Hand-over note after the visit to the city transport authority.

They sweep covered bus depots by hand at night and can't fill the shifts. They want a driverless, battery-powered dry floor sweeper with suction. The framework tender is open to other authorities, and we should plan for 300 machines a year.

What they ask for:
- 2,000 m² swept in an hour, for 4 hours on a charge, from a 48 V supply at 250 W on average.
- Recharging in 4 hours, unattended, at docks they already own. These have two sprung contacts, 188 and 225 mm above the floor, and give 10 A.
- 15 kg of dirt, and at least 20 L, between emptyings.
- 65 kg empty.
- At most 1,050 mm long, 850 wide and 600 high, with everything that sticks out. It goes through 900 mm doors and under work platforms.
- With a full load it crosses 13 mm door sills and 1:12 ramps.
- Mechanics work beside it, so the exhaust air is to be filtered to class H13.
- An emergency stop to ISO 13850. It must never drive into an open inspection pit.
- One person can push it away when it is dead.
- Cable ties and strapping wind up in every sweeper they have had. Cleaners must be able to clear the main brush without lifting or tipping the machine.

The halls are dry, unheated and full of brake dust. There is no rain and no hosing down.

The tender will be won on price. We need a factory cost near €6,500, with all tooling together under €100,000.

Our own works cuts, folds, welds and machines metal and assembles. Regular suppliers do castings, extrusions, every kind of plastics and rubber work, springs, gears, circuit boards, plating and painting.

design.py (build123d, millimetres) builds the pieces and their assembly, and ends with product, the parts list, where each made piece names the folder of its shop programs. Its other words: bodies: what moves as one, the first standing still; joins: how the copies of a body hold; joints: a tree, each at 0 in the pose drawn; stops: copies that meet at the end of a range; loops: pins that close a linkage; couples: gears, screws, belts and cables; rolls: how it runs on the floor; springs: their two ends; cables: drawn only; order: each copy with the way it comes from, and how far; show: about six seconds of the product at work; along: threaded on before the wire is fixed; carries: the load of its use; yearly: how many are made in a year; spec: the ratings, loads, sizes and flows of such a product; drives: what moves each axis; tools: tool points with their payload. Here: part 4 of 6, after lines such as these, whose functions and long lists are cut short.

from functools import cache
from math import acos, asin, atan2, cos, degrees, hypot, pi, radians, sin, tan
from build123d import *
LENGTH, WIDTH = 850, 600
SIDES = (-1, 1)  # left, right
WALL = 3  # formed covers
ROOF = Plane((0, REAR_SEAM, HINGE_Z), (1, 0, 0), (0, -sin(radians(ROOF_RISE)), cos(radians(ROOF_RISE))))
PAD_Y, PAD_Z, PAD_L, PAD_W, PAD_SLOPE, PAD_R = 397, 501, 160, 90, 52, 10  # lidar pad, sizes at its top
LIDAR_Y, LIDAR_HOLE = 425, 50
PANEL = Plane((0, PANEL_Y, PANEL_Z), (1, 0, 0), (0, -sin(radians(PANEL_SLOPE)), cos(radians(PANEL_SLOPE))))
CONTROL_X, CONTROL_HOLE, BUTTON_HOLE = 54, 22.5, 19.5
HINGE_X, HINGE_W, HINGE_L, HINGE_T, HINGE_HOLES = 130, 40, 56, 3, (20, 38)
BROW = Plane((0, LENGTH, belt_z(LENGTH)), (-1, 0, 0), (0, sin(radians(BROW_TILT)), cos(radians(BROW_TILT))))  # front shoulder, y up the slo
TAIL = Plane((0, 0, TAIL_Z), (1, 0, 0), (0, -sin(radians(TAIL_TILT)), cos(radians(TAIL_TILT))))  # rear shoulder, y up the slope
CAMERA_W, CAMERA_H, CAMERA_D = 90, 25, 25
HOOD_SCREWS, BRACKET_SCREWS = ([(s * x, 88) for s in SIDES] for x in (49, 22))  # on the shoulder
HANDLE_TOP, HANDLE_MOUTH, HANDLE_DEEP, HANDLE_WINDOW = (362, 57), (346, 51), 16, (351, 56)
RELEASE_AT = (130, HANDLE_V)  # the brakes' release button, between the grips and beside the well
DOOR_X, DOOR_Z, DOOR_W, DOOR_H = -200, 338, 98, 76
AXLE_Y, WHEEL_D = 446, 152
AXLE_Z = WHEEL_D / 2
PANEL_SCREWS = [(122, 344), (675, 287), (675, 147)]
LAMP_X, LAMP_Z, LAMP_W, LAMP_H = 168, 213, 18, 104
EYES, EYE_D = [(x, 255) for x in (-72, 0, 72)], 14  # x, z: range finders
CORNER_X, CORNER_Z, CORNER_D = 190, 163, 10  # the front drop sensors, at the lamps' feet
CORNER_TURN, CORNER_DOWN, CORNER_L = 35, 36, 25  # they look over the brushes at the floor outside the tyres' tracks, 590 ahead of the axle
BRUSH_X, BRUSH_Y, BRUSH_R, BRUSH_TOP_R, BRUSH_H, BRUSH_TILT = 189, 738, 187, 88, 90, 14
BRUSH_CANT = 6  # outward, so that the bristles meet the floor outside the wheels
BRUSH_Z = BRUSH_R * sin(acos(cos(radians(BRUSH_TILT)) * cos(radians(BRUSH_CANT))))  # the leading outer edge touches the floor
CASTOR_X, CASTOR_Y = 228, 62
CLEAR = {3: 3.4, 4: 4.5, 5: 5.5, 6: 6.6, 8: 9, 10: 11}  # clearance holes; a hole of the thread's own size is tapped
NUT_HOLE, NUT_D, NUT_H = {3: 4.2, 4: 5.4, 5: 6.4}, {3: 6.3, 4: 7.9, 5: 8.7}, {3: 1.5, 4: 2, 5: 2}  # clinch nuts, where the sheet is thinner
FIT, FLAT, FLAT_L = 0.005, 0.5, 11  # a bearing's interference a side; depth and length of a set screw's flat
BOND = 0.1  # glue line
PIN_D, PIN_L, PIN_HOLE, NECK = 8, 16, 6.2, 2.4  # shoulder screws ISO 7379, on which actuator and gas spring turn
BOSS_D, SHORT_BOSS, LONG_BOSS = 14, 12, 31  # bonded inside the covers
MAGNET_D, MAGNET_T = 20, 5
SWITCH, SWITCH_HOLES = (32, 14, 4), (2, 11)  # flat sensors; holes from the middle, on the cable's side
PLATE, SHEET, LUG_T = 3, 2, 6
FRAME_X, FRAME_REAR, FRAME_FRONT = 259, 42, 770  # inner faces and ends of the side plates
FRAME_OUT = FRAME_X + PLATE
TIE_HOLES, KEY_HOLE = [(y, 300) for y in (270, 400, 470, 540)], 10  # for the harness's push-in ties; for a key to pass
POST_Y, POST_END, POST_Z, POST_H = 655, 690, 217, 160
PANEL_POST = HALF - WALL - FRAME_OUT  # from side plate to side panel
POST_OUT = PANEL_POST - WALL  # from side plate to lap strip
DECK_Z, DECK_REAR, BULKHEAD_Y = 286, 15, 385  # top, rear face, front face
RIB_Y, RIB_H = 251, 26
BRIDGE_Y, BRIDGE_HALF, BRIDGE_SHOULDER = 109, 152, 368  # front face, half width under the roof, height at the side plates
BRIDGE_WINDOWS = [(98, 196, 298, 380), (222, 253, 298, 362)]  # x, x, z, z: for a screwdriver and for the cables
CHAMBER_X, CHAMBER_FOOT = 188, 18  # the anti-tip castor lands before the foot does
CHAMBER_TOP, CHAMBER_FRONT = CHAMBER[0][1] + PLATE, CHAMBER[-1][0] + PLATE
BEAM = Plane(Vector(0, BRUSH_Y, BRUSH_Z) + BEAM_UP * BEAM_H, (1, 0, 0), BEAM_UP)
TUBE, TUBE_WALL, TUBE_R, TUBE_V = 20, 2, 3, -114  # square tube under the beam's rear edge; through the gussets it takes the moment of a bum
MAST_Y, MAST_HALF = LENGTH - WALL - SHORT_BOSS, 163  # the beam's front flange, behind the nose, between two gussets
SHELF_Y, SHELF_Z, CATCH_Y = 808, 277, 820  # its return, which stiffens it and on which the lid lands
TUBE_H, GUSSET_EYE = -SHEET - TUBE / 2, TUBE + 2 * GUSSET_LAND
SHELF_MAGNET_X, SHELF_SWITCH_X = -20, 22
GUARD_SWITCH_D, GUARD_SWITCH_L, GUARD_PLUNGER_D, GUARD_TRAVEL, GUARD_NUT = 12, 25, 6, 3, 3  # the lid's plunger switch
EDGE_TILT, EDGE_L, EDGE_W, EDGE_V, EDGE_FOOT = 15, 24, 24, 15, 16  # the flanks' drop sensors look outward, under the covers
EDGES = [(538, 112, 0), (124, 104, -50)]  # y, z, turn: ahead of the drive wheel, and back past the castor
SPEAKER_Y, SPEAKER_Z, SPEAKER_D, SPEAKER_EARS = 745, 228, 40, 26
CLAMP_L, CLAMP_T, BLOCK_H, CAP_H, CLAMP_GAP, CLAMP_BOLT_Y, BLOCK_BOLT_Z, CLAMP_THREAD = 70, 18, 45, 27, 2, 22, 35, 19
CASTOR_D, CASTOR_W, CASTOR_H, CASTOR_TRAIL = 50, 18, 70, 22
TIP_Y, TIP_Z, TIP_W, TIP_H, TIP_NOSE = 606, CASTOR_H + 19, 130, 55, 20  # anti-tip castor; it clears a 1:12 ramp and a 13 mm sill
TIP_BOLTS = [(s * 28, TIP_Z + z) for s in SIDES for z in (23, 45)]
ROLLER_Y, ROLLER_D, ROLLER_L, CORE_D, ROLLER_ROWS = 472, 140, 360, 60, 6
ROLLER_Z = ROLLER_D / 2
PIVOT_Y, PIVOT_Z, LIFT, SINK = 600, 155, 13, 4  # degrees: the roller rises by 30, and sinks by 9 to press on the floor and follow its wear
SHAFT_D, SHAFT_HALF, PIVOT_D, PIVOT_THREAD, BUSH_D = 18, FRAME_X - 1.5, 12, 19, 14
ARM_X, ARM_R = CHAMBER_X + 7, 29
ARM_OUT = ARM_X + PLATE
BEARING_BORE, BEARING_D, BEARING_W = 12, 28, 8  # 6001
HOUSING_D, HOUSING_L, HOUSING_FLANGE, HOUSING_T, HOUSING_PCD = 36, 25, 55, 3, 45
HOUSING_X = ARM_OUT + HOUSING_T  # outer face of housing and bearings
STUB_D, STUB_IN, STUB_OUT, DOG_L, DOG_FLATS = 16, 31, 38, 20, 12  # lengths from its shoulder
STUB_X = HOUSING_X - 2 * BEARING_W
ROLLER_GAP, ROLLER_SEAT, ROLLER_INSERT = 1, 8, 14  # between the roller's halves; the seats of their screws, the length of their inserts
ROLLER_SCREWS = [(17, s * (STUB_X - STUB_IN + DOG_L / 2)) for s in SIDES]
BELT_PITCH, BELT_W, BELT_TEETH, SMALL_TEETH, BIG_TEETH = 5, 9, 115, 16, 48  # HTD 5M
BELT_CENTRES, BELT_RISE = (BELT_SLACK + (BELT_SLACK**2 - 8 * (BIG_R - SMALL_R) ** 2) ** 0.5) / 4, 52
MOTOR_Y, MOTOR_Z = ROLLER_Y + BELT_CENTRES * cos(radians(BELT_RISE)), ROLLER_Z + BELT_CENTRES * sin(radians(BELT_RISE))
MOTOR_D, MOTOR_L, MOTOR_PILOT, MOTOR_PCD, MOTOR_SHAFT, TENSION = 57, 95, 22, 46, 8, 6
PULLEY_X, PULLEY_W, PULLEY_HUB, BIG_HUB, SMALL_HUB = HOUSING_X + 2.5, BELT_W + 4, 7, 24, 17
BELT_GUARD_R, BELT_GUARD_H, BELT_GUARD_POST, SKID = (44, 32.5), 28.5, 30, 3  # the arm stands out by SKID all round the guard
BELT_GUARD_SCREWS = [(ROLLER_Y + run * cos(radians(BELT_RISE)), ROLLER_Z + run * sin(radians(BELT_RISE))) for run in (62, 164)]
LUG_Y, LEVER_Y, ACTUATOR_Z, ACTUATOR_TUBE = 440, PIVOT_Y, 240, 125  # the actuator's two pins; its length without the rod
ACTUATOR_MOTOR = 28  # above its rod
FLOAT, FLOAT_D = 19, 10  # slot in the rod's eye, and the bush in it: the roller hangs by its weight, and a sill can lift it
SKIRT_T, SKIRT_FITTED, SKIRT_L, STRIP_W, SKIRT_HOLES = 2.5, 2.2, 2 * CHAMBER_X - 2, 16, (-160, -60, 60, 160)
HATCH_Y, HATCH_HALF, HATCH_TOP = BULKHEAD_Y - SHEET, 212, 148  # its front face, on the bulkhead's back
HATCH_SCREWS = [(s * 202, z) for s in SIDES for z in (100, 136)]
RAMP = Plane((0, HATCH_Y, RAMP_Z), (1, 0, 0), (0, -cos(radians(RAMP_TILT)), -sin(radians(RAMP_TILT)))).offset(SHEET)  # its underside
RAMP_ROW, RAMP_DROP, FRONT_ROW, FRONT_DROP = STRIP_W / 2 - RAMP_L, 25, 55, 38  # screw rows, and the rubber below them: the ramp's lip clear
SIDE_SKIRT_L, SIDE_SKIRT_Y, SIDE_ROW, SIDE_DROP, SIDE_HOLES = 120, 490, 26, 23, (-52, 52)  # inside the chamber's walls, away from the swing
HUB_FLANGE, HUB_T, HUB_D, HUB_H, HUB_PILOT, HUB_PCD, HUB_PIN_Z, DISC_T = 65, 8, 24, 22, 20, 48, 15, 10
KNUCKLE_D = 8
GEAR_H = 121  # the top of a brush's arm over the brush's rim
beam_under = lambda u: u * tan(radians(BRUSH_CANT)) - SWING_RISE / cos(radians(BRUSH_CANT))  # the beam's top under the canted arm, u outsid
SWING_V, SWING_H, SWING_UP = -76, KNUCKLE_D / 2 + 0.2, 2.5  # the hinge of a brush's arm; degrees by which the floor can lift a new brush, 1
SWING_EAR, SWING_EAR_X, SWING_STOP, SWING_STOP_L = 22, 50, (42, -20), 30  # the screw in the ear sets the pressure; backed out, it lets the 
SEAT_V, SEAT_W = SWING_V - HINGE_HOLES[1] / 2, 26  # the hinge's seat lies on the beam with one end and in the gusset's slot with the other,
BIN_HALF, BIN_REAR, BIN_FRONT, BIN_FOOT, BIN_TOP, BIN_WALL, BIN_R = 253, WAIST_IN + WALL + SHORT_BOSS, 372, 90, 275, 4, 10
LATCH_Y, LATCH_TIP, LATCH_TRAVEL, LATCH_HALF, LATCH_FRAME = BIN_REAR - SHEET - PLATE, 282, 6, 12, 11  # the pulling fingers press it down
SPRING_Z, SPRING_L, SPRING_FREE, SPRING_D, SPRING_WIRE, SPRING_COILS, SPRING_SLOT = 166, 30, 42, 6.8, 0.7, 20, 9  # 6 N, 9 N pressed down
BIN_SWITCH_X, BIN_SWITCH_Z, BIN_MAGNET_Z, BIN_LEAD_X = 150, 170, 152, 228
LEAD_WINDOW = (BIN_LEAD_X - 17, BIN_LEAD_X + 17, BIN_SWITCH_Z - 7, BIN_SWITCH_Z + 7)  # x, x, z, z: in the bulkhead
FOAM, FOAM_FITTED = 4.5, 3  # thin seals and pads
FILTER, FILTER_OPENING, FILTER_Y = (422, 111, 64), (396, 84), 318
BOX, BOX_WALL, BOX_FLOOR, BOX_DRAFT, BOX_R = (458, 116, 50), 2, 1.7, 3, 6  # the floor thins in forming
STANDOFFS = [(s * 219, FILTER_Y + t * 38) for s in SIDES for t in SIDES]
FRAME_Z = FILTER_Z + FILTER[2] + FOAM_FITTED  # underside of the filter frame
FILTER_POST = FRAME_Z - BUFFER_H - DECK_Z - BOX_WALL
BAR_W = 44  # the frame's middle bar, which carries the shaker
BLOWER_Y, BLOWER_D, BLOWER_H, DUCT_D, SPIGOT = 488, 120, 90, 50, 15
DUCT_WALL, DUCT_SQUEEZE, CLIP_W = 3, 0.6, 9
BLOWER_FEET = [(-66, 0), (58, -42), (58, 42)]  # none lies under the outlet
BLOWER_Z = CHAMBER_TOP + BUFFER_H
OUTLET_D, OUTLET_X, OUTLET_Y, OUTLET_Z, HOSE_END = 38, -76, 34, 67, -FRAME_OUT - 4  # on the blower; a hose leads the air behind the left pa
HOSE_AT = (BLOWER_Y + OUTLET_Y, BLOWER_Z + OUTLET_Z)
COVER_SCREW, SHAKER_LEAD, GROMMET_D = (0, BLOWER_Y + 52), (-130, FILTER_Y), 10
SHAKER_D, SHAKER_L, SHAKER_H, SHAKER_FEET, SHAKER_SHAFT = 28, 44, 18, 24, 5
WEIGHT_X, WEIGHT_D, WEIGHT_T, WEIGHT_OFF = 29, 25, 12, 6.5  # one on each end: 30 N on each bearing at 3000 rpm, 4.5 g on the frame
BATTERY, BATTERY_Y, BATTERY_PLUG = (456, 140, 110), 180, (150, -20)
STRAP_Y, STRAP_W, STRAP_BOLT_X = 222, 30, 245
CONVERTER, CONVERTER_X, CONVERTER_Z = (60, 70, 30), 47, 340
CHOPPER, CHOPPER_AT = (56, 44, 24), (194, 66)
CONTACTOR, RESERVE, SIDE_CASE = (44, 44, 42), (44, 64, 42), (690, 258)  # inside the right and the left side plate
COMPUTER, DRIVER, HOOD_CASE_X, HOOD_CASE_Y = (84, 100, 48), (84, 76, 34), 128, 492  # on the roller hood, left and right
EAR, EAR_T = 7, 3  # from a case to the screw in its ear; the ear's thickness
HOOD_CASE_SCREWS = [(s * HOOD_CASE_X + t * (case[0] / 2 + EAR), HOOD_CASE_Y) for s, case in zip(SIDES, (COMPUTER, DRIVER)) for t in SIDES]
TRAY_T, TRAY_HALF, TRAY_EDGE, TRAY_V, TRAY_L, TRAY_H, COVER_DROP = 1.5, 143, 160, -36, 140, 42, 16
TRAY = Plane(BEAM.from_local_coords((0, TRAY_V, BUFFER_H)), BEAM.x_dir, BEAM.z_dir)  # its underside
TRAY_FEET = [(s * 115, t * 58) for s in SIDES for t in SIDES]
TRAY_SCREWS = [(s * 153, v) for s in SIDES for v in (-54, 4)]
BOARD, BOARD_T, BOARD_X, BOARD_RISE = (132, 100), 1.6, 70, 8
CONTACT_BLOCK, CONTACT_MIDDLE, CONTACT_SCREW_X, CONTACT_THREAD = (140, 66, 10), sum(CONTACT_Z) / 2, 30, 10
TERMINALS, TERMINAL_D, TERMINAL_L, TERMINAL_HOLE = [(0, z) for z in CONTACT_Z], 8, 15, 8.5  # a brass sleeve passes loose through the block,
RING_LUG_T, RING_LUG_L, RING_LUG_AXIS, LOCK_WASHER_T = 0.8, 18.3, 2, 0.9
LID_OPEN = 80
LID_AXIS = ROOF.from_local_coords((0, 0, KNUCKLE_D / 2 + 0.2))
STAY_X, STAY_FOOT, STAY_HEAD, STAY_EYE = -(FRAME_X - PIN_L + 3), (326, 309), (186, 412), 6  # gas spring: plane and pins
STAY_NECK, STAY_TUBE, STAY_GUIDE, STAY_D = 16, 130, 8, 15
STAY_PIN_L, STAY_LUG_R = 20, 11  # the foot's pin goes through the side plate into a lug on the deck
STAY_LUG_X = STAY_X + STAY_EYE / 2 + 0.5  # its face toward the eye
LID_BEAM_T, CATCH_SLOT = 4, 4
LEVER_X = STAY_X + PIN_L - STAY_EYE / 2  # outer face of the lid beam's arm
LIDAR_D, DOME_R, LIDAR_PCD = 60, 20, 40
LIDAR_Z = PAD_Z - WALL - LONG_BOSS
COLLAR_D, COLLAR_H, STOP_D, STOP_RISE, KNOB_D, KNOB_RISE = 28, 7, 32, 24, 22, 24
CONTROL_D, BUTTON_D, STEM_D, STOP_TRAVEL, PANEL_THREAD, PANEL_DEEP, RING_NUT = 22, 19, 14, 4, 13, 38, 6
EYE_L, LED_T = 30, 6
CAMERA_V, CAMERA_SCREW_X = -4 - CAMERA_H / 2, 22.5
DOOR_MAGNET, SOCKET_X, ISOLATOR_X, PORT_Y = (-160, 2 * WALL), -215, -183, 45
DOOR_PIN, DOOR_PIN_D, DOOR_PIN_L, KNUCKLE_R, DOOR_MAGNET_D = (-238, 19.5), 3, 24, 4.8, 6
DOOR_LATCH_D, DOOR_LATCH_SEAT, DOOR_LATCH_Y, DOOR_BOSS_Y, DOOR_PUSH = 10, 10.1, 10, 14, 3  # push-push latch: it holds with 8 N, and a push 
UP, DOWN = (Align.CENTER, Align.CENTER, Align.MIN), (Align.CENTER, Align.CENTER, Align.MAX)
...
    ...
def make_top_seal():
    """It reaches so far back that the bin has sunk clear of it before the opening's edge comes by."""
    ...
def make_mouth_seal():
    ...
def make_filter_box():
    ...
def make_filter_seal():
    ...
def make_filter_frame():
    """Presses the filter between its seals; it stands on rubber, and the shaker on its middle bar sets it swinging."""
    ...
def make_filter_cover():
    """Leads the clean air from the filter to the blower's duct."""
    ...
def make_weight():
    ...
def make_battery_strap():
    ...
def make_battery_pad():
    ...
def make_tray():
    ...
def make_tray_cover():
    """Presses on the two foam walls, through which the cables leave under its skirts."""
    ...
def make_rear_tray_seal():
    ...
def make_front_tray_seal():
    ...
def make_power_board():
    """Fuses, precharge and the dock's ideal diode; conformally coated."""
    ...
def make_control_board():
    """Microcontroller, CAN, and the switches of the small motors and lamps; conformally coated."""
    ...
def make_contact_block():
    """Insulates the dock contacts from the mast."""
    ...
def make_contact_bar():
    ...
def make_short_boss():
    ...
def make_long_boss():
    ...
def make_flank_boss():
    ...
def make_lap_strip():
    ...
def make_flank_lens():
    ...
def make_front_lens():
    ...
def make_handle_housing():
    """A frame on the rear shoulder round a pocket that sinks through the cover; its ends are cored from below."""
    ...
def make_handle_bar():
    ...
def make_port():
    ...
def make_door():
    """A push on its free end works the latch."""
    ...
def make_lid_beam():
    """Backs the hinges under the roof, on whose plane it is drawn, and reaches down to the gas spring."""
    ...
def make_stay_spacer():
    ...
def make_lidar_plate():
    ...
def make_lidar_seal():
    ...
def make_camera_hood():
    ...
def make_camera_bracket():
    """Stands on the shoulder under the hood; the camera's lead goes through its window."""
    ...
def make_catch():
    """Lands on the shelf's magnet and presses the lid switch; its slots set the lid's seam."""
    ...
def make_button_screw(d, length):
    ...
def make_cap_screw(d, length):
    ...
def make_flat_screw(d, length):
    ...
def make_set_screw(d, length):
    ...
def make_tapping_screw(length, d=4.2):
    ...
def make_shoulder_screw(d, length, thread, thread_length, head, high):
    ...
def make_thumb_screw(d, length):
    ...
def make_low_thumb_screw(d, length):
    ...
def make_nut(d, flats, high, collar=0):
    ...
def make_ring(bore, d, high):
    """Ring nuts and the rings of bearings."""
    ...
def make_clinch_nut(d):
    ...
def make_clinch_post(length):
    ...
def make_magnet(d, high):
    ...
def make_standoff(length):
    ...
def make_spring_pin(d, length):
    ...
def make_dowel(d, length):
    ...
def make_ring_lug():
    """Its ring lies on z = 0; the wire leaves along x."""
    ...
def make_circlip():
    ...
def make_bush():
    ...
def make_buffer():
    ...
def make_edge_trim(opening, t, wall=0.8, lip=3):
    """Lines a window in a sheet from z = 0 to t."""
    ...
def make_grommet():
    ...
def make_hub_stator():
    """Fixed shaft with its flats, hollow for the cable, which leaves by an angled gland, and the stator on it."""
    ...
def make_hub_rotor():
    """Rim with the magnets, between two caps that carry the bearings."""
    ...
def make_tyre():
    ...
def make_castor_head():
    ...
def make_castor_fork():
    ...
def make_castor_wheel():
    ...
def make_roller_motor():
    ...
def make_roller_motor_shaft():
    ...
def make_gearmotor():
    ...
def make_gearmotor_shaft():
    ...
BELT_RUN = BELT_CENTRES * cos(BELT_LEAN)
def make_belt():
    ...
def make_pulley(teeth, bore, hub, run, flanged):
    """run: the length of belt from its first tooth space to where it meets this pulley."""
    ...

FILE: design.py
def make_roller_half():
    """Half a core, with tufts in chevron rows that gather the dirt to the middle. Two are screwed together on the stubs' flats, and come out through the hatch."""
    tufts, floor = 9, STUB_X - STUB_IN + DOG_L - 0.5
    with BuildPart() as roller:
        for i in range(tufts):
            with Locations((0, 0, (i - tufts // 2) * ROLLER_L / tufts)), PolarLocations(CORE_D / 2 - 2, ROLLER_ROWS // 2, 12 + 9 * abs(i - tufts // 2), 180):
                Box(ROLLER_D / 2, 7, ROLLER_L / tufts - 3, align=(Align.MIN, Align.CENTER, Align.CENTER))
        Cylinder(CORE_D / 2, ROLLER_L)
        Cylinder(ROLLER_D / 2, ROLLER_L, mode=Mode.INTERSECT)
        for s in SIDES:
            with BuildSketch(Plane.XY.offset(s * floor)):
                Circle(HOUSING_D / 2 + 2)
            extrude(amount=s * DOG_L, mode=Mode.SUBTRACT)
            with BuildSketch(Plane.XY.offset(s * floor)):
                Circle(STUB_D / 2 + 0.1)
                Rectangle(2 * STUB_D, DOG_FLATS, mode=Mode.INTERSECT)
            extrude(amount=-s * (DOG_L + 1), mode=Mode.SUBTRACT)
        split(bisect_by=facing(ROLLER_GAP / 2), keep=Keep.BOTTOM)
        on_holes(Plane.XZ, ROLLER_SCREWS, CLEAR[5], CORE_D)
        on_holes(facing(ROLLER_SEAT + ROLLER_D / 2), ROLLER_SCREWS, KEY_HOLE, ROLLER_D)
        on_holes(Plane.XZ, [(-x, z) for x, z in ROLLER_SCREWS], 5, 2 * ROLLER_INSERT)
    return roller.part


def make_side_brush():
    """A disc with its cone of bristles."""
    under = BRUSH_H - DISC_T
    with BuildPart() as brush:
        add(turned((BRUSH_R - 14, 0), (BRUSH_R, 0), (BRUSH_TOP_R, BRUSH_H), (HUB_PILOT / 2, BRUSH_H), (HUB_PILOT / 2, under), (BRUSH_TOP_R - 8, under)))
        on_holes(Plane.XY.offset(BRUSH_H), ring_of(3, HUB_PCD, 90), CLEAR[5], 3 * DISC_T)
    return brush.part


def make_actuator():
    """From its rear pin along x: eye, gearbox, tube and motor."""
    eye = PIN_L / 2 - 0.1
    with BuildPart() as actuator:
        Cylinder(8, 2 * eye)
        block(0, 16, -8, 8, -eye, eye)
        with BuildSketch(across(16)):
            add(rounded((0, 0, 13), (ACTUATOR_MOTOR, 0, 13)))
        extrude(amount=24)
        with Locations(across(40)):
            Cylinder(12, ACTUATOR_TUBE - 40, align=UP)
            Cylinder(eye + 0.05, ACTUATOR_TUBE, align=UP, mode=Mode.SUBTRACT)
        with Locations(across(40) * Pos(ACTUATOR_MOTOR, 0)):
            Cylinder(13, 56, align=UP)
        Cylinder(PIN_D / 2 + 0.05, PIN_L, mode=Mode.SUBTRACT)
    return actuator.part


def make_actuator_rod():
    """Its eye is a slot, whose rear end pushes."""
    pin, eye = LEVER_Y - LUG_Y, PIN_L / 2 - 0.1
    with BuildPart() as rod:
        with Locations(across(pin)):
            Cylinder(eye - 0.05, ACTUATOR_TUBE - 13, align=DOWN)
        for d, mode in ((2 * FLOAT_D, Mode.ADD), (FLOAT_D, Mode.SUBTRACT)):
            with BuildSketch():
                with Locations((pin + FLOAT / 2, 0)):
                    SlotOverall(FLOAT + d, d + 0.1)
            extrude(amount=eye, both=True, mode=mode)
    return rod.part


def make_blower():
    """Foot, motor with its driver, and the volute with its inlet on top and its barred outlet to the left."""
    r, volute = BLOWER_D / 2, BLOWER_H / 2
    with BuildPart() as blower:
        with BuildSketch():
            Polygon(*BLOWER_FEET, align=None)
            offset(amount=7)
            circles(BLOWER_FEET, CLEAR[4])
        extrude(amount=SHEET)
        add(turned((0, 0), (42, 0), (42, volute), (r - 5, volute), (r, volute + 5), (r, BLOWER_H - 5), (r - 5, BLOWER_H), (DUCT_D / 2, BLOWER_H), (DUCT_D / 2, BLOWER_H + SPIGOT), (0, BLOWER_H + SPIGOT)))
        with Locations(Plane((0, OUTLET_Y, OUTLET_Z), z_dir=(-1, 0, 0))):
            Cylinder(OUTLET_D / 2, -OUTLET_X, align=UP)
            Cylinder(OUTLET_D / 2 - 3, -OUTLET_X, align=UP, mode=Mode.SUBTRACT)
            with Locations(*[(s * 5.5, 0, -OUTLET_X) for s in SIDES]):
                Box(2, OUTLET_D - 4, 4, align=DOWN)
        add(turned((0, 8), (4.03, 8), (4.03, 14), (14, 14), (14, 34), (4.03, 34), (4.03, volute + 4), (r - 4, volute + 4), (r - 4, BLOWER_H - 4), (DUCT_D / 2 - 2, BLOWER_H - 4),
                   (DUCT_D / 2 - 2, BLOWER_H + SPIGOT), (0, BLOWER_H + SPIGOT)), mode=Mode.SUBTRACT)
    return blower.part


def make_impeller():
    r, disc = BLOWER_D / 2 - 9, BLOWER_H / 2 + 8
    with BuildPart() as impeller:
        add(turned((0, 8.1), (4, 8.1), (4, 14.1), (13.5, 14.1), (13.5, 33.9), (4, 33.9), (4, disc), (r, disc), (r, disc + 2), (8, disc + 2), (0, disc + 14)))
        with Locations((0, 0, disc + 1)), PolarLocations(0.62 * r, 9):
            Box(0.7 * r, 1.5, BLOWER_H - disc - 8, align=UP, rotation=(0, 0, 40))
    return impeller.part


def make_duct():
    """Rubber bellows, stretched over the blower's spigot; its lip presses on the filter frame."""
    r, high, folds = DUCT_D / 2 - DUCT_SQUEEZE / 2, FRAME_Z - BLOWER_Z - BLOWER_H + DUCT_SQUEEZE, 6
    wave = [(r + 5 * (i % 2), SPIGOT + (high - SPIGOT - 8) * i / folds) for i in range(folds + 1)]
    return turned((r, 0), *wave, (r, high), (r + 10, high), (r + 10, high - DUCT_WALL), (r + DUCT_WALL, high - DUCT_WALL), *((x + DUCT_WALL, z) for x, z in reversed(wave)), (r + DUCT_WALL, 0))


def make_hose():
    r, length = OUTLET_D / 2 - DUCT_SQUEEZE / 2, OUTLET_X + SPIGOT - HOSE_END
    return turned((r, 0), (r + DUCT_WALL, 0), (r + DUCT_WALL, length), (r, length))


def make_duct_clip(spigot):
    r = spigot / 2 + DUCT_WALL - DUCT_SQUEEZE
    with BuildPart() as clip:
        Cylinder(r + 0.7, CLIP_W)
        with Locations(across(0) * Pos(r + 4, 0)):
            Cylinder(CLIP_W / 2, 20)
        Cylinder(r, CLIP_W, mode=Mode.SUBTRACT)
    return clip.part


def make_filter():
    """A pleated pack in a frame with a middle bar."""
    pleats, pitch = 11, (FILTER_OPENING[0] - BAR_W) / 2 / 11
    with BuildPart() as panel:
        Box(*FILTER, align=UP)
        with BuildSketch(Plane.XZ):
            for s in SIDES:
                for i in range(pleats):
                    x = s * (BAR_W / 2 + (i + 0.5) * pitch)
                    Polygon((x, 4), (x + 0.4 * pitch, FILTER[2]), (x - 0.4 * pitch, FILTER[2]), align=None)
        extrude(amount=FILTER_OPENING[1] / 2, both=True, mode=Mode.SUBTRACT)
    return panel.part


def make_shaker_motor():
    with BuildPart() as motor:
        with BuildSketch():
            RectangleRounded(SHAKER_D, 2 * SHAKER_FEET + 12, 4)
            circles([(0, s * SHAKER_FEET) for s in SIDES], CLEAR[4])
        extrude(amount=EAR_T)
        Box(SHAKER_D, SHAKER_D / 2, SHAKER_H, align=UP)
        with Locations(Plane.YZ * Pos(0, SHAKER_H)):
            Cylinder(SHAKER_D / 2, SHAKER_L)
            Cylinder(SHAKER_D / 4, SHAKER_L - 12, mode=Mode.SUBTRACT)
            Cylinder(SHAKER_SHAFT / 2 + 0.02, SHAKER_L, mode=Mode.SUBTRACT)
    return motor.part


def make_shaker_shaft():
    end = WEIGHT_X + WEIGHT_T / 2 + 1
    with BuildPart() as shaft:
        with Locations(Plane.YZ * Pos(0, SHAKER_H)):
            Cylinder(SHAKER_D / 4 - 0.3, SHAKER_L - 12.2)
            Cylinder(SHAKER_SHAFT / 2 - 0.01, 2 * end)
        for s in SIDES:
            block(s * (end - FLAT_L), s * end, -3, 3, SHAKER_H + SHAKER_SHAFT / 2 - FLAT, SHAKER_D, Mode.SUBTRACT)
    return shaft.part


# ======================================================================== Bought: lid fittings
def make_hinge_leaf(leaf):
    """leaf -1 has the outer knuckles and the pin, leaf 1 the middle knuckle."""
    r, axis, third = KNUCKLE_D / 2, KNUCKLE_D / 2 + 0.2, HINGE_W / 4
    with BuildPart() as hinge:
        with BuildSketch():
            window(-HINGE_W / 2, HINGE_W / 2, leaf * (r + 0.3), leaf * HINGE_L / 2, r=2, mode=Mode.ADD)
        extrude(amount=HINGE_T)
        for x0, x1 in ([(0.1 - third, third - 0.1)] if leaf > 0 else [(-HINGE_W / 2, -third), (third, HINGE_W / 2)]):
            block(x0, x1, 0, leaf * (r + 3), 0.2, HINGE_T)
            with Locations(across(x0) * Pos(0, axis)):
                Cylinder(r, x1 - x0, align=UP)
        with Locations(Plane.YZ * Pos(0, axis)):
            Cylinder(2.03, HINGE_W, mode=Mode.SUBTRACT) if leaf > 0 else Cylinder(2, HINGE_W)
        with Locations(*[(s * HINGE_HOLES[0] / 2, leaf * HINGE_HOLES[1] / 2, HINGE_T) for s in SIDES]):
            CounterSinkHole(CLEAR[4] / 2, 4.5, counter_sink_angle=90)
    return hinge.part


def stay_length(angle):
    """Between the gas spring's pins, with the lid open by angle."""
    axis = Vector(LID_AXIS.Y, LID_AXIS.Z)
    return (axis + (Vector(*STAY_HEAD) - axis).rotate(Axis.Z, angle) - Vector(*STAY_FOOT)).length


def stay_eye(x, way):
    with BuildPart() as eye:
        with BuildSketch():
            add(rounded((x, 0, STAY_D / 2), (x + way * 14, 0, 3)))
            circles([(x, 0)], PIN_D + 0.1)
        extrude(amount=STAY_EYE / 2 - 0.05, both=True)
    return eye.part


def make_stay_tube():
    end = STAY_NECK + STAY_TUBE
    with BuildPart() as tube:
        with Locations(Plane.YZ):
            add(turned((0, STAY_NECK), (6, STAY_NECK), (STAY_D / 2, STAY_NECK + 2), (STAY_D / 2, end), (3.05, end), (3.05, end - STAY_GUIDE), (6, end - STAY_GUIDE), (6, STAY_NECK + 4), (0, STAY_NECK + 4)))
        add(stay_eye(0, 1))
    return tube.part


def make_stay_rod():
    """Its piston meets the guide when the lid is open."""
    shut = stay_length(0)
    piston = STAY_NECK + STAY_TUBE - STAY_GUIDE - (stay_length(LID_OPEN) - shut)
    with BuildPart() as rod:
        with Locations(Plane.YZ):
            add(turned((0, piston - 6), (5.95, piston - 6), (5.95, piston), (3, piston), (3, shut - STAY_NECK + 2), (0, shut - STAY_NECK + 2)))
        add(stay_eye(shut, -1))
    return rod.part


def make_lidar():
    shoulder, top = LONG_BOSS - FOAM_FITTED, PAD_Z - LIDAR_Z
    with BuildPart() as lidar:
        add(turned((0, 0), (LIDAR_D / 2, 0), (LIDAR_D / 2, shoulder), (LIDAR_HOLE / 2 - 0.4, shoulder), (LIDAR_HOLE / 2 - 0.4, top), (0, top)))
        on_holes(Plane.XY, ring_of(4, LIDAR_PCD, 45), 3, 12)
    return lidar.part


def make_lidar_ring():
    return turned((DOME_R, 0), (LIDAR_HOLE / 2 - 0.4, 0), (LIDAR_HOLE / 2 - 0.4, 1.5), (LIDAR_HOLE / 2 - 2, 2.5), (DOME_R, 2.5))


def make_lidar_dome():
    with BuildPart() as dome:
        Cylinder(DOME_R, 2.5, align=UP)
        with Locations((0, 0, 2.5)):
            Sphere(DOME_R, arc_size1=0, align=UP)
    return dome.part


def make_camera():
    """Stands on z = 0 and looks along -y."""
    with BuildPart() as camera:
        with BuildSketch(Plane.XZ):
            RectangleRounded(CAMERA_W, CAMERA_H, 8, align=(Align.CENTER, Align.MIN))
        extrude(amount=CAMERA_D / 2, both=True)
        on_holes(facing(-CAMERA_D / 2), [(x, CAMERA_H / 2) for x in (-30, -12, 12, 30)], 9, 2)
        on_holes(Plane.XY, [(s * CAMERA_SCREW_X, 0) for s in SIDES], 3, 10)
    return camera.part


def make_panel_body(d, collar, high, bore=0):
    """Switches and sockets for one panel hole: collar, thread and contacts."""
    r = d / 2
    well = [(bore / 2, high), (bore / 2, -8), (0, -8)] if bore else [(0, high)]
    return turned((0, -PANEL_DEEP), (r - 1.5, -PANEL_DEEP), (r - 1.5, -PANEL_THREAD), (r, -PANEL_THREAD), (r, 0), (collar / 2, 0), (collar / 2, high - 0.8), (collar / 2 - 0.8, high), *well)


def make_stop_head():
    r, under = STOP_D / 2, COLLAR_H + STOP_TRAVEL
    with BuildPart() as head:
        add(turned((0, STOP_TRAVEL - 8), (STEM_D / 2 - 0.05, STOP_TRAVEL - 8), (STEM_D / 2 - 0.05, under), (r - 3, under), (r, under + 3), (r, STOP_RISE - 1), (0, STOP_RISE)))
        fillet(head.edges().filter_by(GeomType.CIRCLE).sort_by(Axis.Z)[-1], 3)
    return head.part


def make_knob():
    r, under = KNOB_D / 2, COLLAR_H + 0.2
    with BuildPart() as knob:
        add(turned((0, -7.8), (STEM_D / 2 - 0.05, -7.8), (STEM_D / 2 - 0.05, under), (r + 2, under), (r + 2, KNOB_RISE - 5), (r, KNOB_RISE - 4), (r - 1, KNOB_RISE - 4), (r - 1, KNOB_RISE), (0, KNOB_RISE)))
        fillet(knob.edges().filter_by(GeomType.CIRCLE).sort_by(Axis.Z)[-1], 2)
    return knob.part


def make_door_latch():
    r, bore, long = DOOR_LATCH_D / 2, DOOR_MAGNET_D / 2 + 0.05, PORT_Y - DOOR_LATCH_Y
    return turned((0, -long), (r, -long), (r, DOOR_LATCH_Y - DOOR_BOSS_Y), (r + 1, DOOR_LATCH_Y - DOOR_BOSS_Y), (r + 1, 0), (bore, 0), (bore, -long / 2), (0, -long / 2))


def make_door_plunger():
    return make_magnet(DOOR_MAGNET_D, (PORT_Y + DOOR_LATCH_Y) / 2 - DOOR_MAGNET[1] - DOOR_PUSH)


def make_isolator():
    with BuildPart() as isolator:
        add(make_panel_body(CONTROL_D, COLLAR_D - 2, 4))
        Box(5, COLLAR_D - 6, 16, align=UP)
    return isolator.part


# ======================================================================== Bought: supply, electronics, lamps
def make_battery():
    with BuildPart() as battery:
        Box(*BATTERY, align=UP)
        fillet(battery.edges(), 5)
        with Locations((*BATTERY_PLUG, BATTERY[2])):
            Box(30, 34, 16, align=UP)
    return battery.part


def make_case(size, screw=4):
    """A finned aluminium case with an ear on each side."""
    with BuildPart() as case:
        with BuildSketch():
            RectangleRounded(size[0] + 3.6 * EAR, size[1] / 2, 3)
            circles(ears(size), CLEAR[screw])
        extrude(amount=EAR_T)
        Box(*size, align=UP)
        with Locations((0, 0, size[2])), GridLocations(8, 0, size[0] // 8 - 1, 1):
            Box(4, size[1], 6, align=DOWN, mode=Mode.SUBTRACT)
    return case.part


def make_flat_sensor():
    with BuildPart() as sensor:
        with BuildSketch():
            RectangleRounded(*SWITCH[:2], 2)
            circles([(u, 0) for u in SWITCH_HOLES], CLEAR[3])
        extrude(amount=SWITCH[2])
    return sensor.part


def make_eye():
    r = EYE_D / 2 - BOND
    return turned((0, -EYE_L), (r, -EYE_L), (r, -2), (r + 3, -2), (r + 3, -BOND), (r, -BOND), (r, WALL), (r - 1.5, WALL), (r - 1.5, WALL - 1), (0, WALL - 1))


def make_corner_sensor():
    """A barrel that looks along z; its collar stops on the inside of the nose."""
    r, collar = CORNER_D / 2 - BOND / 2, -11
    return turned((0, -CORNER_L), (r, -CORNER_L), (r, collar - 2), (r + 1, collar - 2), (r + 1, collar), (r, collar), (r, 0), (r - 1, 0), (r - 1, -1), (0, -1))


def make_guard_switch():
    r, bore = GUARD_SWITCH_D / 2, GUARD_PLUNGER_D / 2 + 0.05
    return turned((0, -GUARD_SWITCH_L), (r - 0.8, -GUARD_SWITCH_L), (r - 0.8, -PANEL_THREAD), (r, -PANEL_THREAD), (r, 0), (r + 2, 0), (r + 2, 1.5), (bore, 1.5), (bore, -PANEL_THREAD), (0, -PANEL_THREAD))


def make_guard_plunger():
    """As the shut lid holds it, with as much overtravel left as it has travel."""
    r, foot = GUARD_PLUNGER_D / 2, GUARD_TRAVEL - PANEL_THREAD
    return turned((0, foot), (r, foot), (r, MAGNET_T - 1), (r - 1, MAGNET_T), (0, MAGNET_T))


def make_speaker():
    with BuildPart() as speaker:
        with BuildSketch():
            SlotCenterToCenter(2 * SPEAKER_EARS, 10)
            circles([(s * SPEAKER_EARS, 0) for s in SIDES], CLEAR[3])
        extrude(amount=EAR_T)
        add(turned((0, 0), (SPEAKER_D / 2, 0), (SPEAKER_D / 2, 14), (SPEAKER_D / 2 - 3, 14), (5, 9), (0, 10)))
    return speaker.part


def make_flank_light():
    with BuildPart() as light:
        extrude(light_outline(-1), amount=LED_T)
    return light.part


def make_front_lamp():
    with BuildPart() as lamp:
        with BuildSketch():
            SlotOverall(LAMP_H - 2, LAMP_W - 2, rotation=90)
        extrude(amount=LED_T)
    return lamp.part


# ======================================================================== Places
def aim(point, way, x):
    return Plane(point, x, way).location


def on(plane, spots, h=0):
    return [plane.location * Pos(*spot, h) for spot in spots]


def under(plane, spots, h=0):
    return [plane.location * Pos(*spot, -h) * Rot(180, 0, 0) for spot in spots]


def level(z):
    return Plane.XY.offset(z)


def outward(x, y, z):
    """On the left and on the right, with z pointing out and y up."""
    return [aim((s * x, y, z), (s, 0, 0), (0, s, 0)) for s in SIDES]


def set_screw_on(pulley, shaft):
    return pulley * Plane.XZ.location * Pos(0, PULLEY_W + PULLEY_HUB / 2, shaft / 2 - FLAT + 5)


WHEELS = outward(FRAME_OUT, AXLE_Y, AXLE_Z)
CLAMPS = [wheel * Pos(0, 0, -PLATE - CLAMP_T) for wheel in WHEELS]
CASTORS = [*(Location((s * CASTOR_X, CASTOR_Y, CASTOR_H), (0, 0, 180)) for s in SIDES), Location((0, TIP_Y, TIP_Z), (0, 0, -90))]
ROLLER_ENDS = outward(HOUSING_X, ROLLER_Y, ROLLER_Z)
BEARINGS = [end * Pos(0, 0, -row * BEARING_W) for end in ROLLER_ENDS for row in (2, 1)]
MOTOR, ALONG_BELT = outward(ARM_X, MOTOR_Y, MOTOR_Z)[0], Rot(0, 0, 180 - BELT_RISE)
MOTOR_CASE = MOTOR * ALONG_BELT * Rot(0, 0, 45)  # no screw lies under the belt
BIG_PULLEY, SMALL_PULLEY = outward(PULLEY_X, ROLLER_Y, ROLLER_Z)[0], outward(PULLEY_X, MOTOR_Y, MOTOR_Z)[0]
BELT_GUARD = across(-ARM_X - BELT_GUARD_POST - BOX_WALL)
ACTUATOR = across(ARM_OUT + PIN_L / 2).location * Pos(LUG_Y, ACTUATOR_Z)
STAY_WAY = Vector(0, *STAY_FOOT) - Vector(0, *STAY_HEAD)
STAY = aim((STAY_X, *STAY_HEAD), (1, 0, 0), STAY_WAY)
PINS = [*on(across(ARM_OUT), [(LUG_Y, ACTUATOR_Z), (LEVER_Y, ACTUATOR_Z)]), *under(across(LEVER_X), [STAY_HEAD])]
FRONT_SKIRT, RAMP_SKIRT = aim((0, CHAMBER_FRONT, FRONT_ROW), (0, 1, 0), (-1, 0, 0)), RAMP.location * Pos(0, RAMP_ROW)
SIDE_SKIRTS = outward(CHAMBER_X, SIDE_SKIRT_Y, SIDE_ROW)
BRUSHES = [Location((s * BRUSH_X, BRUSH_Y, BRUSH_Z), (-BRUSH_TILT, s * BRUSH_CANT, 0)) for s in SIDES]
BRUSH_AXES = [Plane(brush).z_dir for brush in BRUSHES]
ARMS = [brush * Pos(0, 0, GEAR_H) for brush in BRUSHES]
GEARMOTORS = [arm * Rot(180, 0, 0) for arm in ARMS]
SWING_HINGES = [arm * Pos(0, SWING_V) for arm in ARMS]
SWING_STOPS = [arm * Pos(s * SWING_STOP[0], SWING_STOP[1]) for s, arm in zip(SIDES, ARMS)]
SWING_STOP_TOP = beam_under(SWING_STOP[0] + 1.9) + SWING_STOP_L  # the outer edge of its point stands on the beam
BULKHEAD, PULL_FACE = facing(HATCH_Y), facing(BIN_REAR - SHEET)
LATCH_SPRING = Vector(0, LATCH_Y + PLATE / 2, SPRING_Z)
BIN_MAGNET = facing(BIN_FRONT + SWITCH[2]).location * Pos(BIN_SWITCH_X, BIN_MAGNET_Z)
BIN_SWITCH, GUARD_SWITCH = BULKHEAD.location * Pos(BIN_SWITCH_X, BIN_SWITCH_Z), Pos(SHELF_SWITCH_X, CATCH_Y, SHELF_Z)
EDGE_BRACKETS = [Location((s * FRAME_OUT, y, z), (turn, 0, 90 - 90 * s)) for y, z, turn in EDGES for s in SIDES]
DROPS = [place * EDGE.location * Location((0, -EDGE_V, 0), (0, 0, 90 - 90 * s)) * Pos(-sum(SWITCH_HOLES) / 2) for place, s in zip(EDGE_BRACKETS, 2 * SIDES)]
CORNERS = [corner_sight(s) for s in SIDES]
ROLLER_HALVES = [Plane.YZ.location * Location((ROLLER_Y, ROLLER_Z, 0), (0, 0, turn)) for turn in (0, 180)]
SPEAKER = outward(FRAME_OUT, SPEAKER_Y, SPEAKER_Z)[0] * Rot(0, 0, 90)
BLOWER, SHAKER = Pos(0, BLOWER_Y, BLOWER_Z), Pos(0, FILTER_Y, FRAME_Z + PLATE)
HOSE = aim((OUTLET_X + SPIGOT, *HOSE_AT), (-1, 0, 0), (0, 1, 0))
SIDE_CASES = [aim((s * FRAME_X, *SIDE_CASE), (-s, 0, 0), (0, 0, 1)) for s in SIDES]
WEIGHTS = [SHAKER * across(s * WEIGHT_X).location * Pos(0, SHAKER_H - WEIGHT_OFF) for s in SIDES]
CONVERTERS = on(facing(BRIDGE_Y - PLATE), [(s * CONVERTER_X, CONVERTER_Z) for s in SIDES])
MAST, CONTACT_FACE, LENS_FACE = facing(MAST_Y), facing(MAST_Y + CONTACT_BLOCK[2]), facing(LENGTH - 0.6)
RING_LUGS = on(CONTACT_FACE, TERMINALS, TERMINAL_L)
LAMPS = [(s * LAMP_X, LAMP_Z) for s in SIDES]
HINGES = on(ROOF, [(s * HINGE_X, 0) for s in SIDES])
LIDAR = Plane((0, LIDAR_Y, LIDAR_Z))
STOP, BUTTON, KNOB = on(PANEL, [(x, 0) for x in (-CONTROL_X, 0, CONTROL_X)])
SOCKET, ISOLATOR = on(facing(PORT_Y - WALL), [(x, DOOR_Z) for x in (SOCKET_X, ISOLATOR_X)])
RELEASE = TAIL.location * Pos(*RELEASE_AT, -HANDLE_DEEP)
BEHIND_PANEL = Pos(0, 0, -WALL - RING_NUT)

CLINCHED = [  # sheet, thread, and the places of its clinch nuts
    ("Deck", 3, under(facing(BULKHEAD_Y), shifted([(u, 0) for u in SWITCH_HOLES], BIN_SWITCH_X, BIN_SWITCH_Z))),
    ("Deck", 4, under(level(DECK_Z), [*STANDOFFS, *ears(CHOPPER, *CHOPPER_AT)], SHEET)),
    ("Deck", 5, under(level(DECK_Z), [(s * STRAP_BOLT_X, STRAP_Y) for s in SIDES], SHEET)),
    ("Deck", 5, under(facing(BULKHEAD_Y), HATCH_SCREWS)),
    ("Roller hatch", 4, under(RAMP, [(u, RAMP_ROW) for u in SKIRT_HOLES], SHEET)),
    ("Roller hood", 4, under(level(CHAMBER_TOP), [*shifted(BLOWER_FEET, 0, BLOWER_Y), *HOOD_CASE_SCREWS], PLATE)),
    ("Roller hood", 5, on(facing(CHAMBER_FRONT), TIP_BOLTS, PLATE)),
    *[(f"{name} side plate", 4, [place * Rot(180, 0, 0)]) for name, place in zip(("Left", "Right"), outward(FRAME_X, *PANEL_SCREWS[0]))],
    *[(f"Panel post {side + 1}", 4, [outward(FRAME_OUT + POST_OUT - SHEET, *spot)[side] * Rot(180, 0, 0) for spot in PANEL_SCREWS[1:]]) for side in (0, 1)],
    ("Bridge", 4, under(ROOF, hinge_spots(-1), WALL + PLATE)),
    ("Brush beam", 4, under(BEAM, shifted(TRAY_FEET, 0, TRAY_V), SHEET)),
    ("Tray", 4, under(TRAY.offset(TRAY_H), TRAY_SCREWS, TRAY_T)),
    ("Filter frame", 4, under(level(FRAME_Z), [COVER_SCREW, *((0, FILTER_Y + s * SHAKER_FEET) for s in SIDES)])),
    ("Camera bracket", 4, on(BROW, BRACKET_SCREWS, SHEET)),
]
NUT_PLACES = {d: [place for _, size, places in CLINCHED if size == d for place in places] for d in NUT_HOLE}

if __name__ == "__main__":
    right_plate, left_plate, deck, deck_rib, bridge = make_right_side_plate(), make_left_side_plate(), make_deck(), make_deck_rib(), make_bridge()
    roller_hood, chamber_wall, lug, brush_beam, panel_post = make_roller_hood(), make_chamber_wall(), make_lug(), make_brush_beam(), make_panel_post()
    deflector, small_nut, clinch_nut, large_nut = make_deflector(), *(make_clinch_nut(d) for d in NUT_HOLE)
    cross_tube, gusset, hinge_seat, roller_hatch, hatch_screw = make_cross_tube(), make_gusset(), make_hinge_seat(), make_roller_hatch(), make_low_thumb_screw(5, 10)
    stay_lug, strike, edge_bracket = make_stay_lug(), make_strike(), make_edge_bracket()
    window_trim, lead_trim = make_edge_trim(BRIDGE_WINDOWS[1], PLATE), make_edge_trim(LEAD_WINDOW, SHEET)
    wheel_block, wheel_cap, tip_bracket = make_wheel_block(), make_wheel_cap(), make_tip_bracket()
    hub_stator, hub_rotor, tyre = make_hub_stator(), make_hub_rotor(), make_tyre()
    castor_head, castor_fork, castor_wheel, castor_nut = make_castor_head(), make_castor_fork(), make_castor_wheel(), make_nut(10, 16, 8.4, 3)
    motor_arm, lever_arm, cross_shaft, bush, pivot_screw = make_motor_arm(), make_lever_arm(), make_cross_shaft(), make_bush(), make_shoulder_screw(PIVOT_D, 10, 10, 16, 18, 8)
    housing, stub, circlip, roller_half = make_bearing_housing(), make_stub(), make_circlip(), make_roller_half()
    outer_ring, inner_ring = make_ring(17.7, BEARING_D, BEARING_W), make_ring(BEARING_BORE, 17.1, BEARING_W)
    roller_motor, roller_motor_shaft, belt = make_roller_motor(), make_roller_motor_shaft(), make_belt()
    big_pulley, small_pulley = make_pulley(BIG_TEETH, BEARING_BORE, BIG_HUB, 0, False), make_pulley(SMALL_TEETH, MOTOR_SHAFT, SMALL_HUB, BELT_RUN, True)
    belt_guard, guard_post = make_belt_guard(), make_clinch_post(BELT_GUARD_POST)
    actuator, actuator_rod, pin, pin_nut = make_actuator(), make_actuator_rod(), make_shoulder_screw(PIN_D, PIN_L, 6, 11, 13, 5.5), make_nut(6, 10, 5.2, 1.8)
    float_bush, stay_pin = make_ring(PIN_D + 0.05, FLOAT_D, PIN_L - 0.2), make_shoulder_screw(PIN_D, STAY_PIN_L, 6, 11, 13, 5.5)
    front_skirt, ramp_skirt, side_skirt, long_strip, short_strip = make_front_skirt(), make_ramp_skirt(), make_side_skirt(), make_long_strip(), make_short_strip()
    gearmotor, gearmotor_shaft, brush_hub, spring_pin, side_brush = make_gearmotor(), make_gearmotor_shaft(), make_brush_hub(), make_spring_pin(4, HUB_D - 4), make_side_brush()
    left_arm, right_arm, brush_screw, jam_nut = make_left_brush_arm(), make_right_brush_arm(), make_thumb_screw(5, 16), make_nut(5, 8, 4.7)
    tub, bin_cover, bin_pull, bin_rail, top_seal, mouth_seal = make_bin(), make_bin_cover(), make_bin_pull(), make_bin_rail(), make_top_seal(), make_mouth_seal()
    bin_latch, latch_guide, latch_spring, spring_seat = make_bin_latch(), make_latch_guide(), make_latch_spring(), make_spring_seat()
    filter_box, filter_seal, panel_filter, filter_frame, filter_cover = make_filter_box(), make_filter_seal(), make_filter(), make_filter_frame(), make_filter_cover()
    shaker_motor, shaker_shaft, weight, grommet = make_shaker_motor(), make_shaker_shaft(), make_weight(), make_grommet()
    blower, impeller, duct, duct_clip, buffer = make_blower(), make_impeller(), make_duct(), make_duct_clip(DUCT_D), make_buffer()
    hose, hose_clip = make_hose(), make_duct_clip(OUTLET_D)
    battery, battery_strap, battery_pad = make_battery(), make_battery_strap(), make_battery_pad()
    converter, chopper, computer, driver, contactor, reserve = make_case(CONVERTER, 3), *(make_case(size) for size in (CHOPPER, COMPUTER, DRIVER, CONTACTOR, RESERVE))
    rear_tray_seal, front_tray_seal = make_rear_tray_seal(), make_front_tray_seal()
    tray, tray_cover, power_board, control_board, clinch_post = make_tray(), make_tray_cover(), make_power_board(), make_control_board(), make_clinch_post(BOARD_RISE)
    contact_block, contact_bar, flat_sensor, eye, speaker = make_contact_block(), make_contact_bar(), make_flat_sensor(), make_eye(), make_speaker()
    terminal_sleeve, ring_lug, lock_washer = make_ring(4.3, TERMINAL_D, TERMINAL_L), make_ring_lug(), make_ring(4.1, 7.6, LOCK_WASHER_T)
    corner_sensor, guard_switch, guard_plunger, guard_nut = make_corner_sensor(), make_guard_switch(), make_guard_plunger(), make_ring(GUARD_SWITCH_D, GUARD_SWITCH_D + 4, GUARD_NUT)
    nose, right_panel, left_panel, rear_cover, lid = make_nose(), make_right_panel(), make_left_panel(), make_rear_cover(), make_lid()
    short_boss, long_boss, flank_boss, magnet, door_magnet = make_short_boss(), make_long_boss(), make_flank_boss(), make_magnet(MAGNET_D, MAGNET_T), make_magnet(DOOR_MAGNET_D, WALL)
    lap_strip, flank_lens, front_lens, flank_light, front_lamp = make_lap_strip(), make_flank_lens(), make_front_lens(), make_flank_light(), make_front_lamp()
    handle_housing, handle_bar, port, door, door_pin = make_handle_housing(), make_handle_bar(), make_port(), make_door(), make_dowel(DOOR_PIN_D, DOOR_PIN_L)
    socket, isolator, door_latch, door_plunger = make_panel_body(CONTROL_D, COLLAR_D - 2, 6, STEM_D), make_isolator(), make_door_latch(), make_door_plunger()
    fixed_leaf, lid_leaf, lid_beam, catch = make_hinge_leaf(-1), make_hinge_leaf(1), make_lid_beam(), make_catch()
    stay_tube, stay_rod, stay_spacer = make_stay_tube(), make_stay_rod(), make_stay_spacer()
    lidar, lidar_ring, lidar_dome, lidar_plate, lidar_seal = make_lidar(), make_lidar_ring(), make_lidar_dome(), make_lidar_plate(), make_lidar_seal()
    camera_hood, camera_bracket, camera = make_camera_hood(), make_camera_bracket(), make_camera()
    control_body, stop_head, knob, button = make_panel_body(CONTROL_D, COLLAR_D, COLLAR_H, STEM_D), make_stop_head(), make_knob(), make_panel_body(BUTTON_D, BUTTON_D + 3, 1.5)
    ring_nut, button_nut = make_ring(CONTROL_D, CONTROL_D + 7, RING_NUT), make_ring(BUTTON_D, BUTTON_D + 6, RING_NUT)
    filter_standoff, panel_standoff, thumb_screw = make_standoff(FILTER_POST), make_standoff(PANEL_POST), make_thumb_screw(4, 10)
    m3x6, m3x8, m3x12, m4x6, m4x8, m4x10, m4x12, m4x16, m4x20, m4x25, m5x8, m5x16, m8x20 = (
        make_button_screw(*size) for size in ((3, 6), (3, 8), (3, 12), (4, 6), (4, 8), (4, 10), (4, 12), (4, 16), (4, 20), (4, 25), (5, 8), (5, 16), (8, 20)))
    m5x20, m5x30, m8x45, m4_grub, m3_grub = make_cap_screw(5, 20), make_set_screw(5, SWING_STOP_L), make_cap_screw(8, 45), make_set_screw(4, 5), make_set_screw(3, 4)
    hinge_screw, swing_screw = make_flat_screw(4, 12), make_flat_screw(4, 8)
    tapper, long_tapper, lock_nut, small_lock_nut = make_tapping_screw(13), make_tapping_screw(16), make_nut(4, 7, 3.2, 1.8), make_nut(3, 5.5, 2.4, 1.6)

    assembly = Compound(children=[
        Location() * deck,  # Deck-1
        Location() * left_plate,  # Left side plate-1
        Location() * right_plate,  # Right side plate-1
        facing(RIB_Y + PLATE).location * Pos(0, DECK_Z) * deck_rib,  # Deck rib-1
        Location() * bridge,  # Bridge-1
        Location() * roller_hood,  # Roller hood-1
        *[across(x).location * chamber_wall for x in (-CHAMBER_X - SHEET, CHAMBER_X)],  # Chamber wall
        Location() * deflector,  # Deflector-1
        across(ARM_X).location * Pos(LUG_Y, ACTUATOR_Z) * lug,  # Lug-1
        across(STAY_LUG_X).location * Pos(*STAY_FOOT) * stay_lug,  # Stay lug-1
        across(-LUG_T / 2).location * strike,  # Strike-1
        Location() * brush_beam,  # Brush beam-1
        *[Location((s * FRAME_OUT, POST_Y, POST_Z), (0, 90 - 90 * s, 0)) * panel_post for s in SIDES],  # Panel post
        BEAM.location * Plane.YZ.location * Pos(TUBE_V, TUBE_H) * cross_tube,  # Cross tube-1
        *[across(x).location * gusset for x in (-MAST_HALF - SHEET, MAST_HALF)],  # Gusset
        *[arm * Location((0, SEAT_V, 0), (0, 0, 90 - 90 * s)) * hinge_seat for s, arm in zip(SIDES, ARMS)],  # Hinge seat
        *[place * edge_bracket for place in EDGE_BRACKETS],  # Edge bracket
        *[place * small_nut for place in NUT_PLACES[3]],  # Small clinch nut
        *[place * clinch_nut for place in NUT_PLACES[4]],  # Clinch nut
        *[place * large_nut for place in NUT_PLACES[5]],  # Large clinch nut
        facing(BRIDGE_Y).location * window_trim,  # Window trim-1
        facing(BULKHEAD_Y).location * lead_trim,  # Lead trim-1

        *[place * wheel_block for place in CLAMPS],  # Wheel block
        *[place * Rot(0, 0, 180) * wheel_cap for place in CLAMPS],  # Wheel cap
        *[place * Pos(s * CLAMP_BOLT_Y, BLOCK_BOLT_Z) * m8x20 for place in WHEELS for s in SIDES],  # Block bolt
        *[place * Pos(s * CLAMP_BOLT_Y, -CLAMP_GAP / 2 - CAP_H, CLAMP_T / 2) * Rot(90, 0, 0) * m8x45 for place in CLAMPS for s in SIDES],  # Cap bolt
        *[place * hub_stator for place in WHEELS],  # Hub stator
        *[place * hub_rotor for place in WHEELS],  # Hub rotor
        *[place * tyre for place in WHEELS],  # Tyre
        *[place * castor_head for place in CASTORS],  # Castor head
        *[place * castor_fork for place in CASTORS],  # Castor fork
        *[place * castor_wheel for place in CASTORS],  # Castor wheel
        *[place * Pos(0, 0, PLATE) * castor_nut for place in CASTORS],  # Castor nut
        Location() * tip_bracket,  # Tip bracket-1
        *[place * m5x8 for place in under(facing(CHAMBER_FRONT), TIP_BOLTS, PLATE)],  # Tip screw

        across(-ARM_OUT).location * motor_arm,  # Motor arm-1
        across(ARM_X).location * lever_arm,  # Lever arm-1
        Plane.YZ.location * Pos(PIVOT_Y, PIVOT_Z) * cross_shaft,  # Cross shaft-1
        *[place * Rot(180, 0, 0) * bush for place in outward(FRAME_X, PIVOT_Y, PIVOT_Z)],  # Pivot bush
        *[place * pivot_screw for place in outward(SHAFT_HALF, PIVOT_Y, PIVOT_Z)],  # Pivot screw
        *[place * housing for place in ROLLER_ENDS],  # Bearing housing
        *[place * Pos(*spot) * m3x6 for place in ROLLER_ENDS for spot in ring_of(3, HOUSING_PCD, 90)],  # Housing screw
        *[place * outer_ring for place in BEARINGS],  # Outer ring
        *[place * inner_ring for place in BEARINGS],  # Inner ring
        *[place * stub for place in outward(STUB_X, ROLLER_Y, ROLLER_Z)],  # Stub
        *[place * circlip for place in ROLLER_ENDS],  # Circlip
        *[place * roller_half for place in ROLLER_HALVES],  # Roller half
        *[half * place * m5x20 for half in ROLLER_HALVES for place in under(facing(ROLLER_SEAT), ROLLER_SCREWS)],  # Roller screw
        MOTOR_CASE * roller_motor,  # Roller motor-1
        MOTOR * roller_motor_shaft,  # Roller motor shaft-1
        *[MOTOR_CASE * Pos(*spot, PLATE) * m4x10 for spot in ring_of(4, MOTOR_PCD, 45)],  # Motor screw
        BIG_PULLEY * big_pulley,  # Big pulley-1
        SMALL_PULLEY * small_pulley,  # Small pulley-1
        *[set_screw_on(*hub) * m4_grub for hub in ((BIG_PULLEY, BEARING_BORE), (SMALL_PULLEY, MOTOR_SHAFT))],  # Pulley screw
        BIG_PULLEY * Pos(0, 0, PULLEY_W / 2) * ALONG_BELT * belt,  # Belt-1
        BELT_GUARD.location * belt_guard,  # Belt guard-1
        *[place * guard_post for place in under(across(-ARM_X), BELT_GUARD_SCREWS)],  # Guard post
        *[place * m3x6 for place in under(BELT_GUARD, BELT_GUARD_SCREWS)],  # Guard screw
        ACTUATOR * actuator,  # Actuator-1
        ACTUATOR * actuator_rod,  # Actuator rod-1
        *[place * pin for place in PINS],  # Pin
        *[place * Pos(0, 0, -t) * Rot(180, 0, 0) * pin_nut for place, t in zip(PINS, (PLATE, PLATE, LID_BEAM_T))],  # Pin nut
        PINS[1] * Pos(0, 0, 0.1) * float_bush,  # Float bush-1

        Location() * roller_hatch,  # Roller hatch-1
        *[place * hatch_screw for place in on(BULKHEAD, HATCH_SCREWS, SHEET)],  # Hatch screw
        FRONT_SKIRT * front_skirt,  # Front skirt-1
        RAMP_SKIRT * ramp_skirt,  # Ramp skirt-1
        *[place * Pos(0, 0, -SKIRT_T) * side_skirt for place in SIDE_SKIRTS],  # Side skirt
        *[place * Pos(0, 0, SKIRT_FITTED) * long_strip for place in (FRONT_SKIRT, RAMP_SKIRT)],  # Long strip
        *[place * Pos(0, 0, -SKIRT_FITTED - PLATE) * short_strip for place in SIDE_SKIRTS],  # Short strip
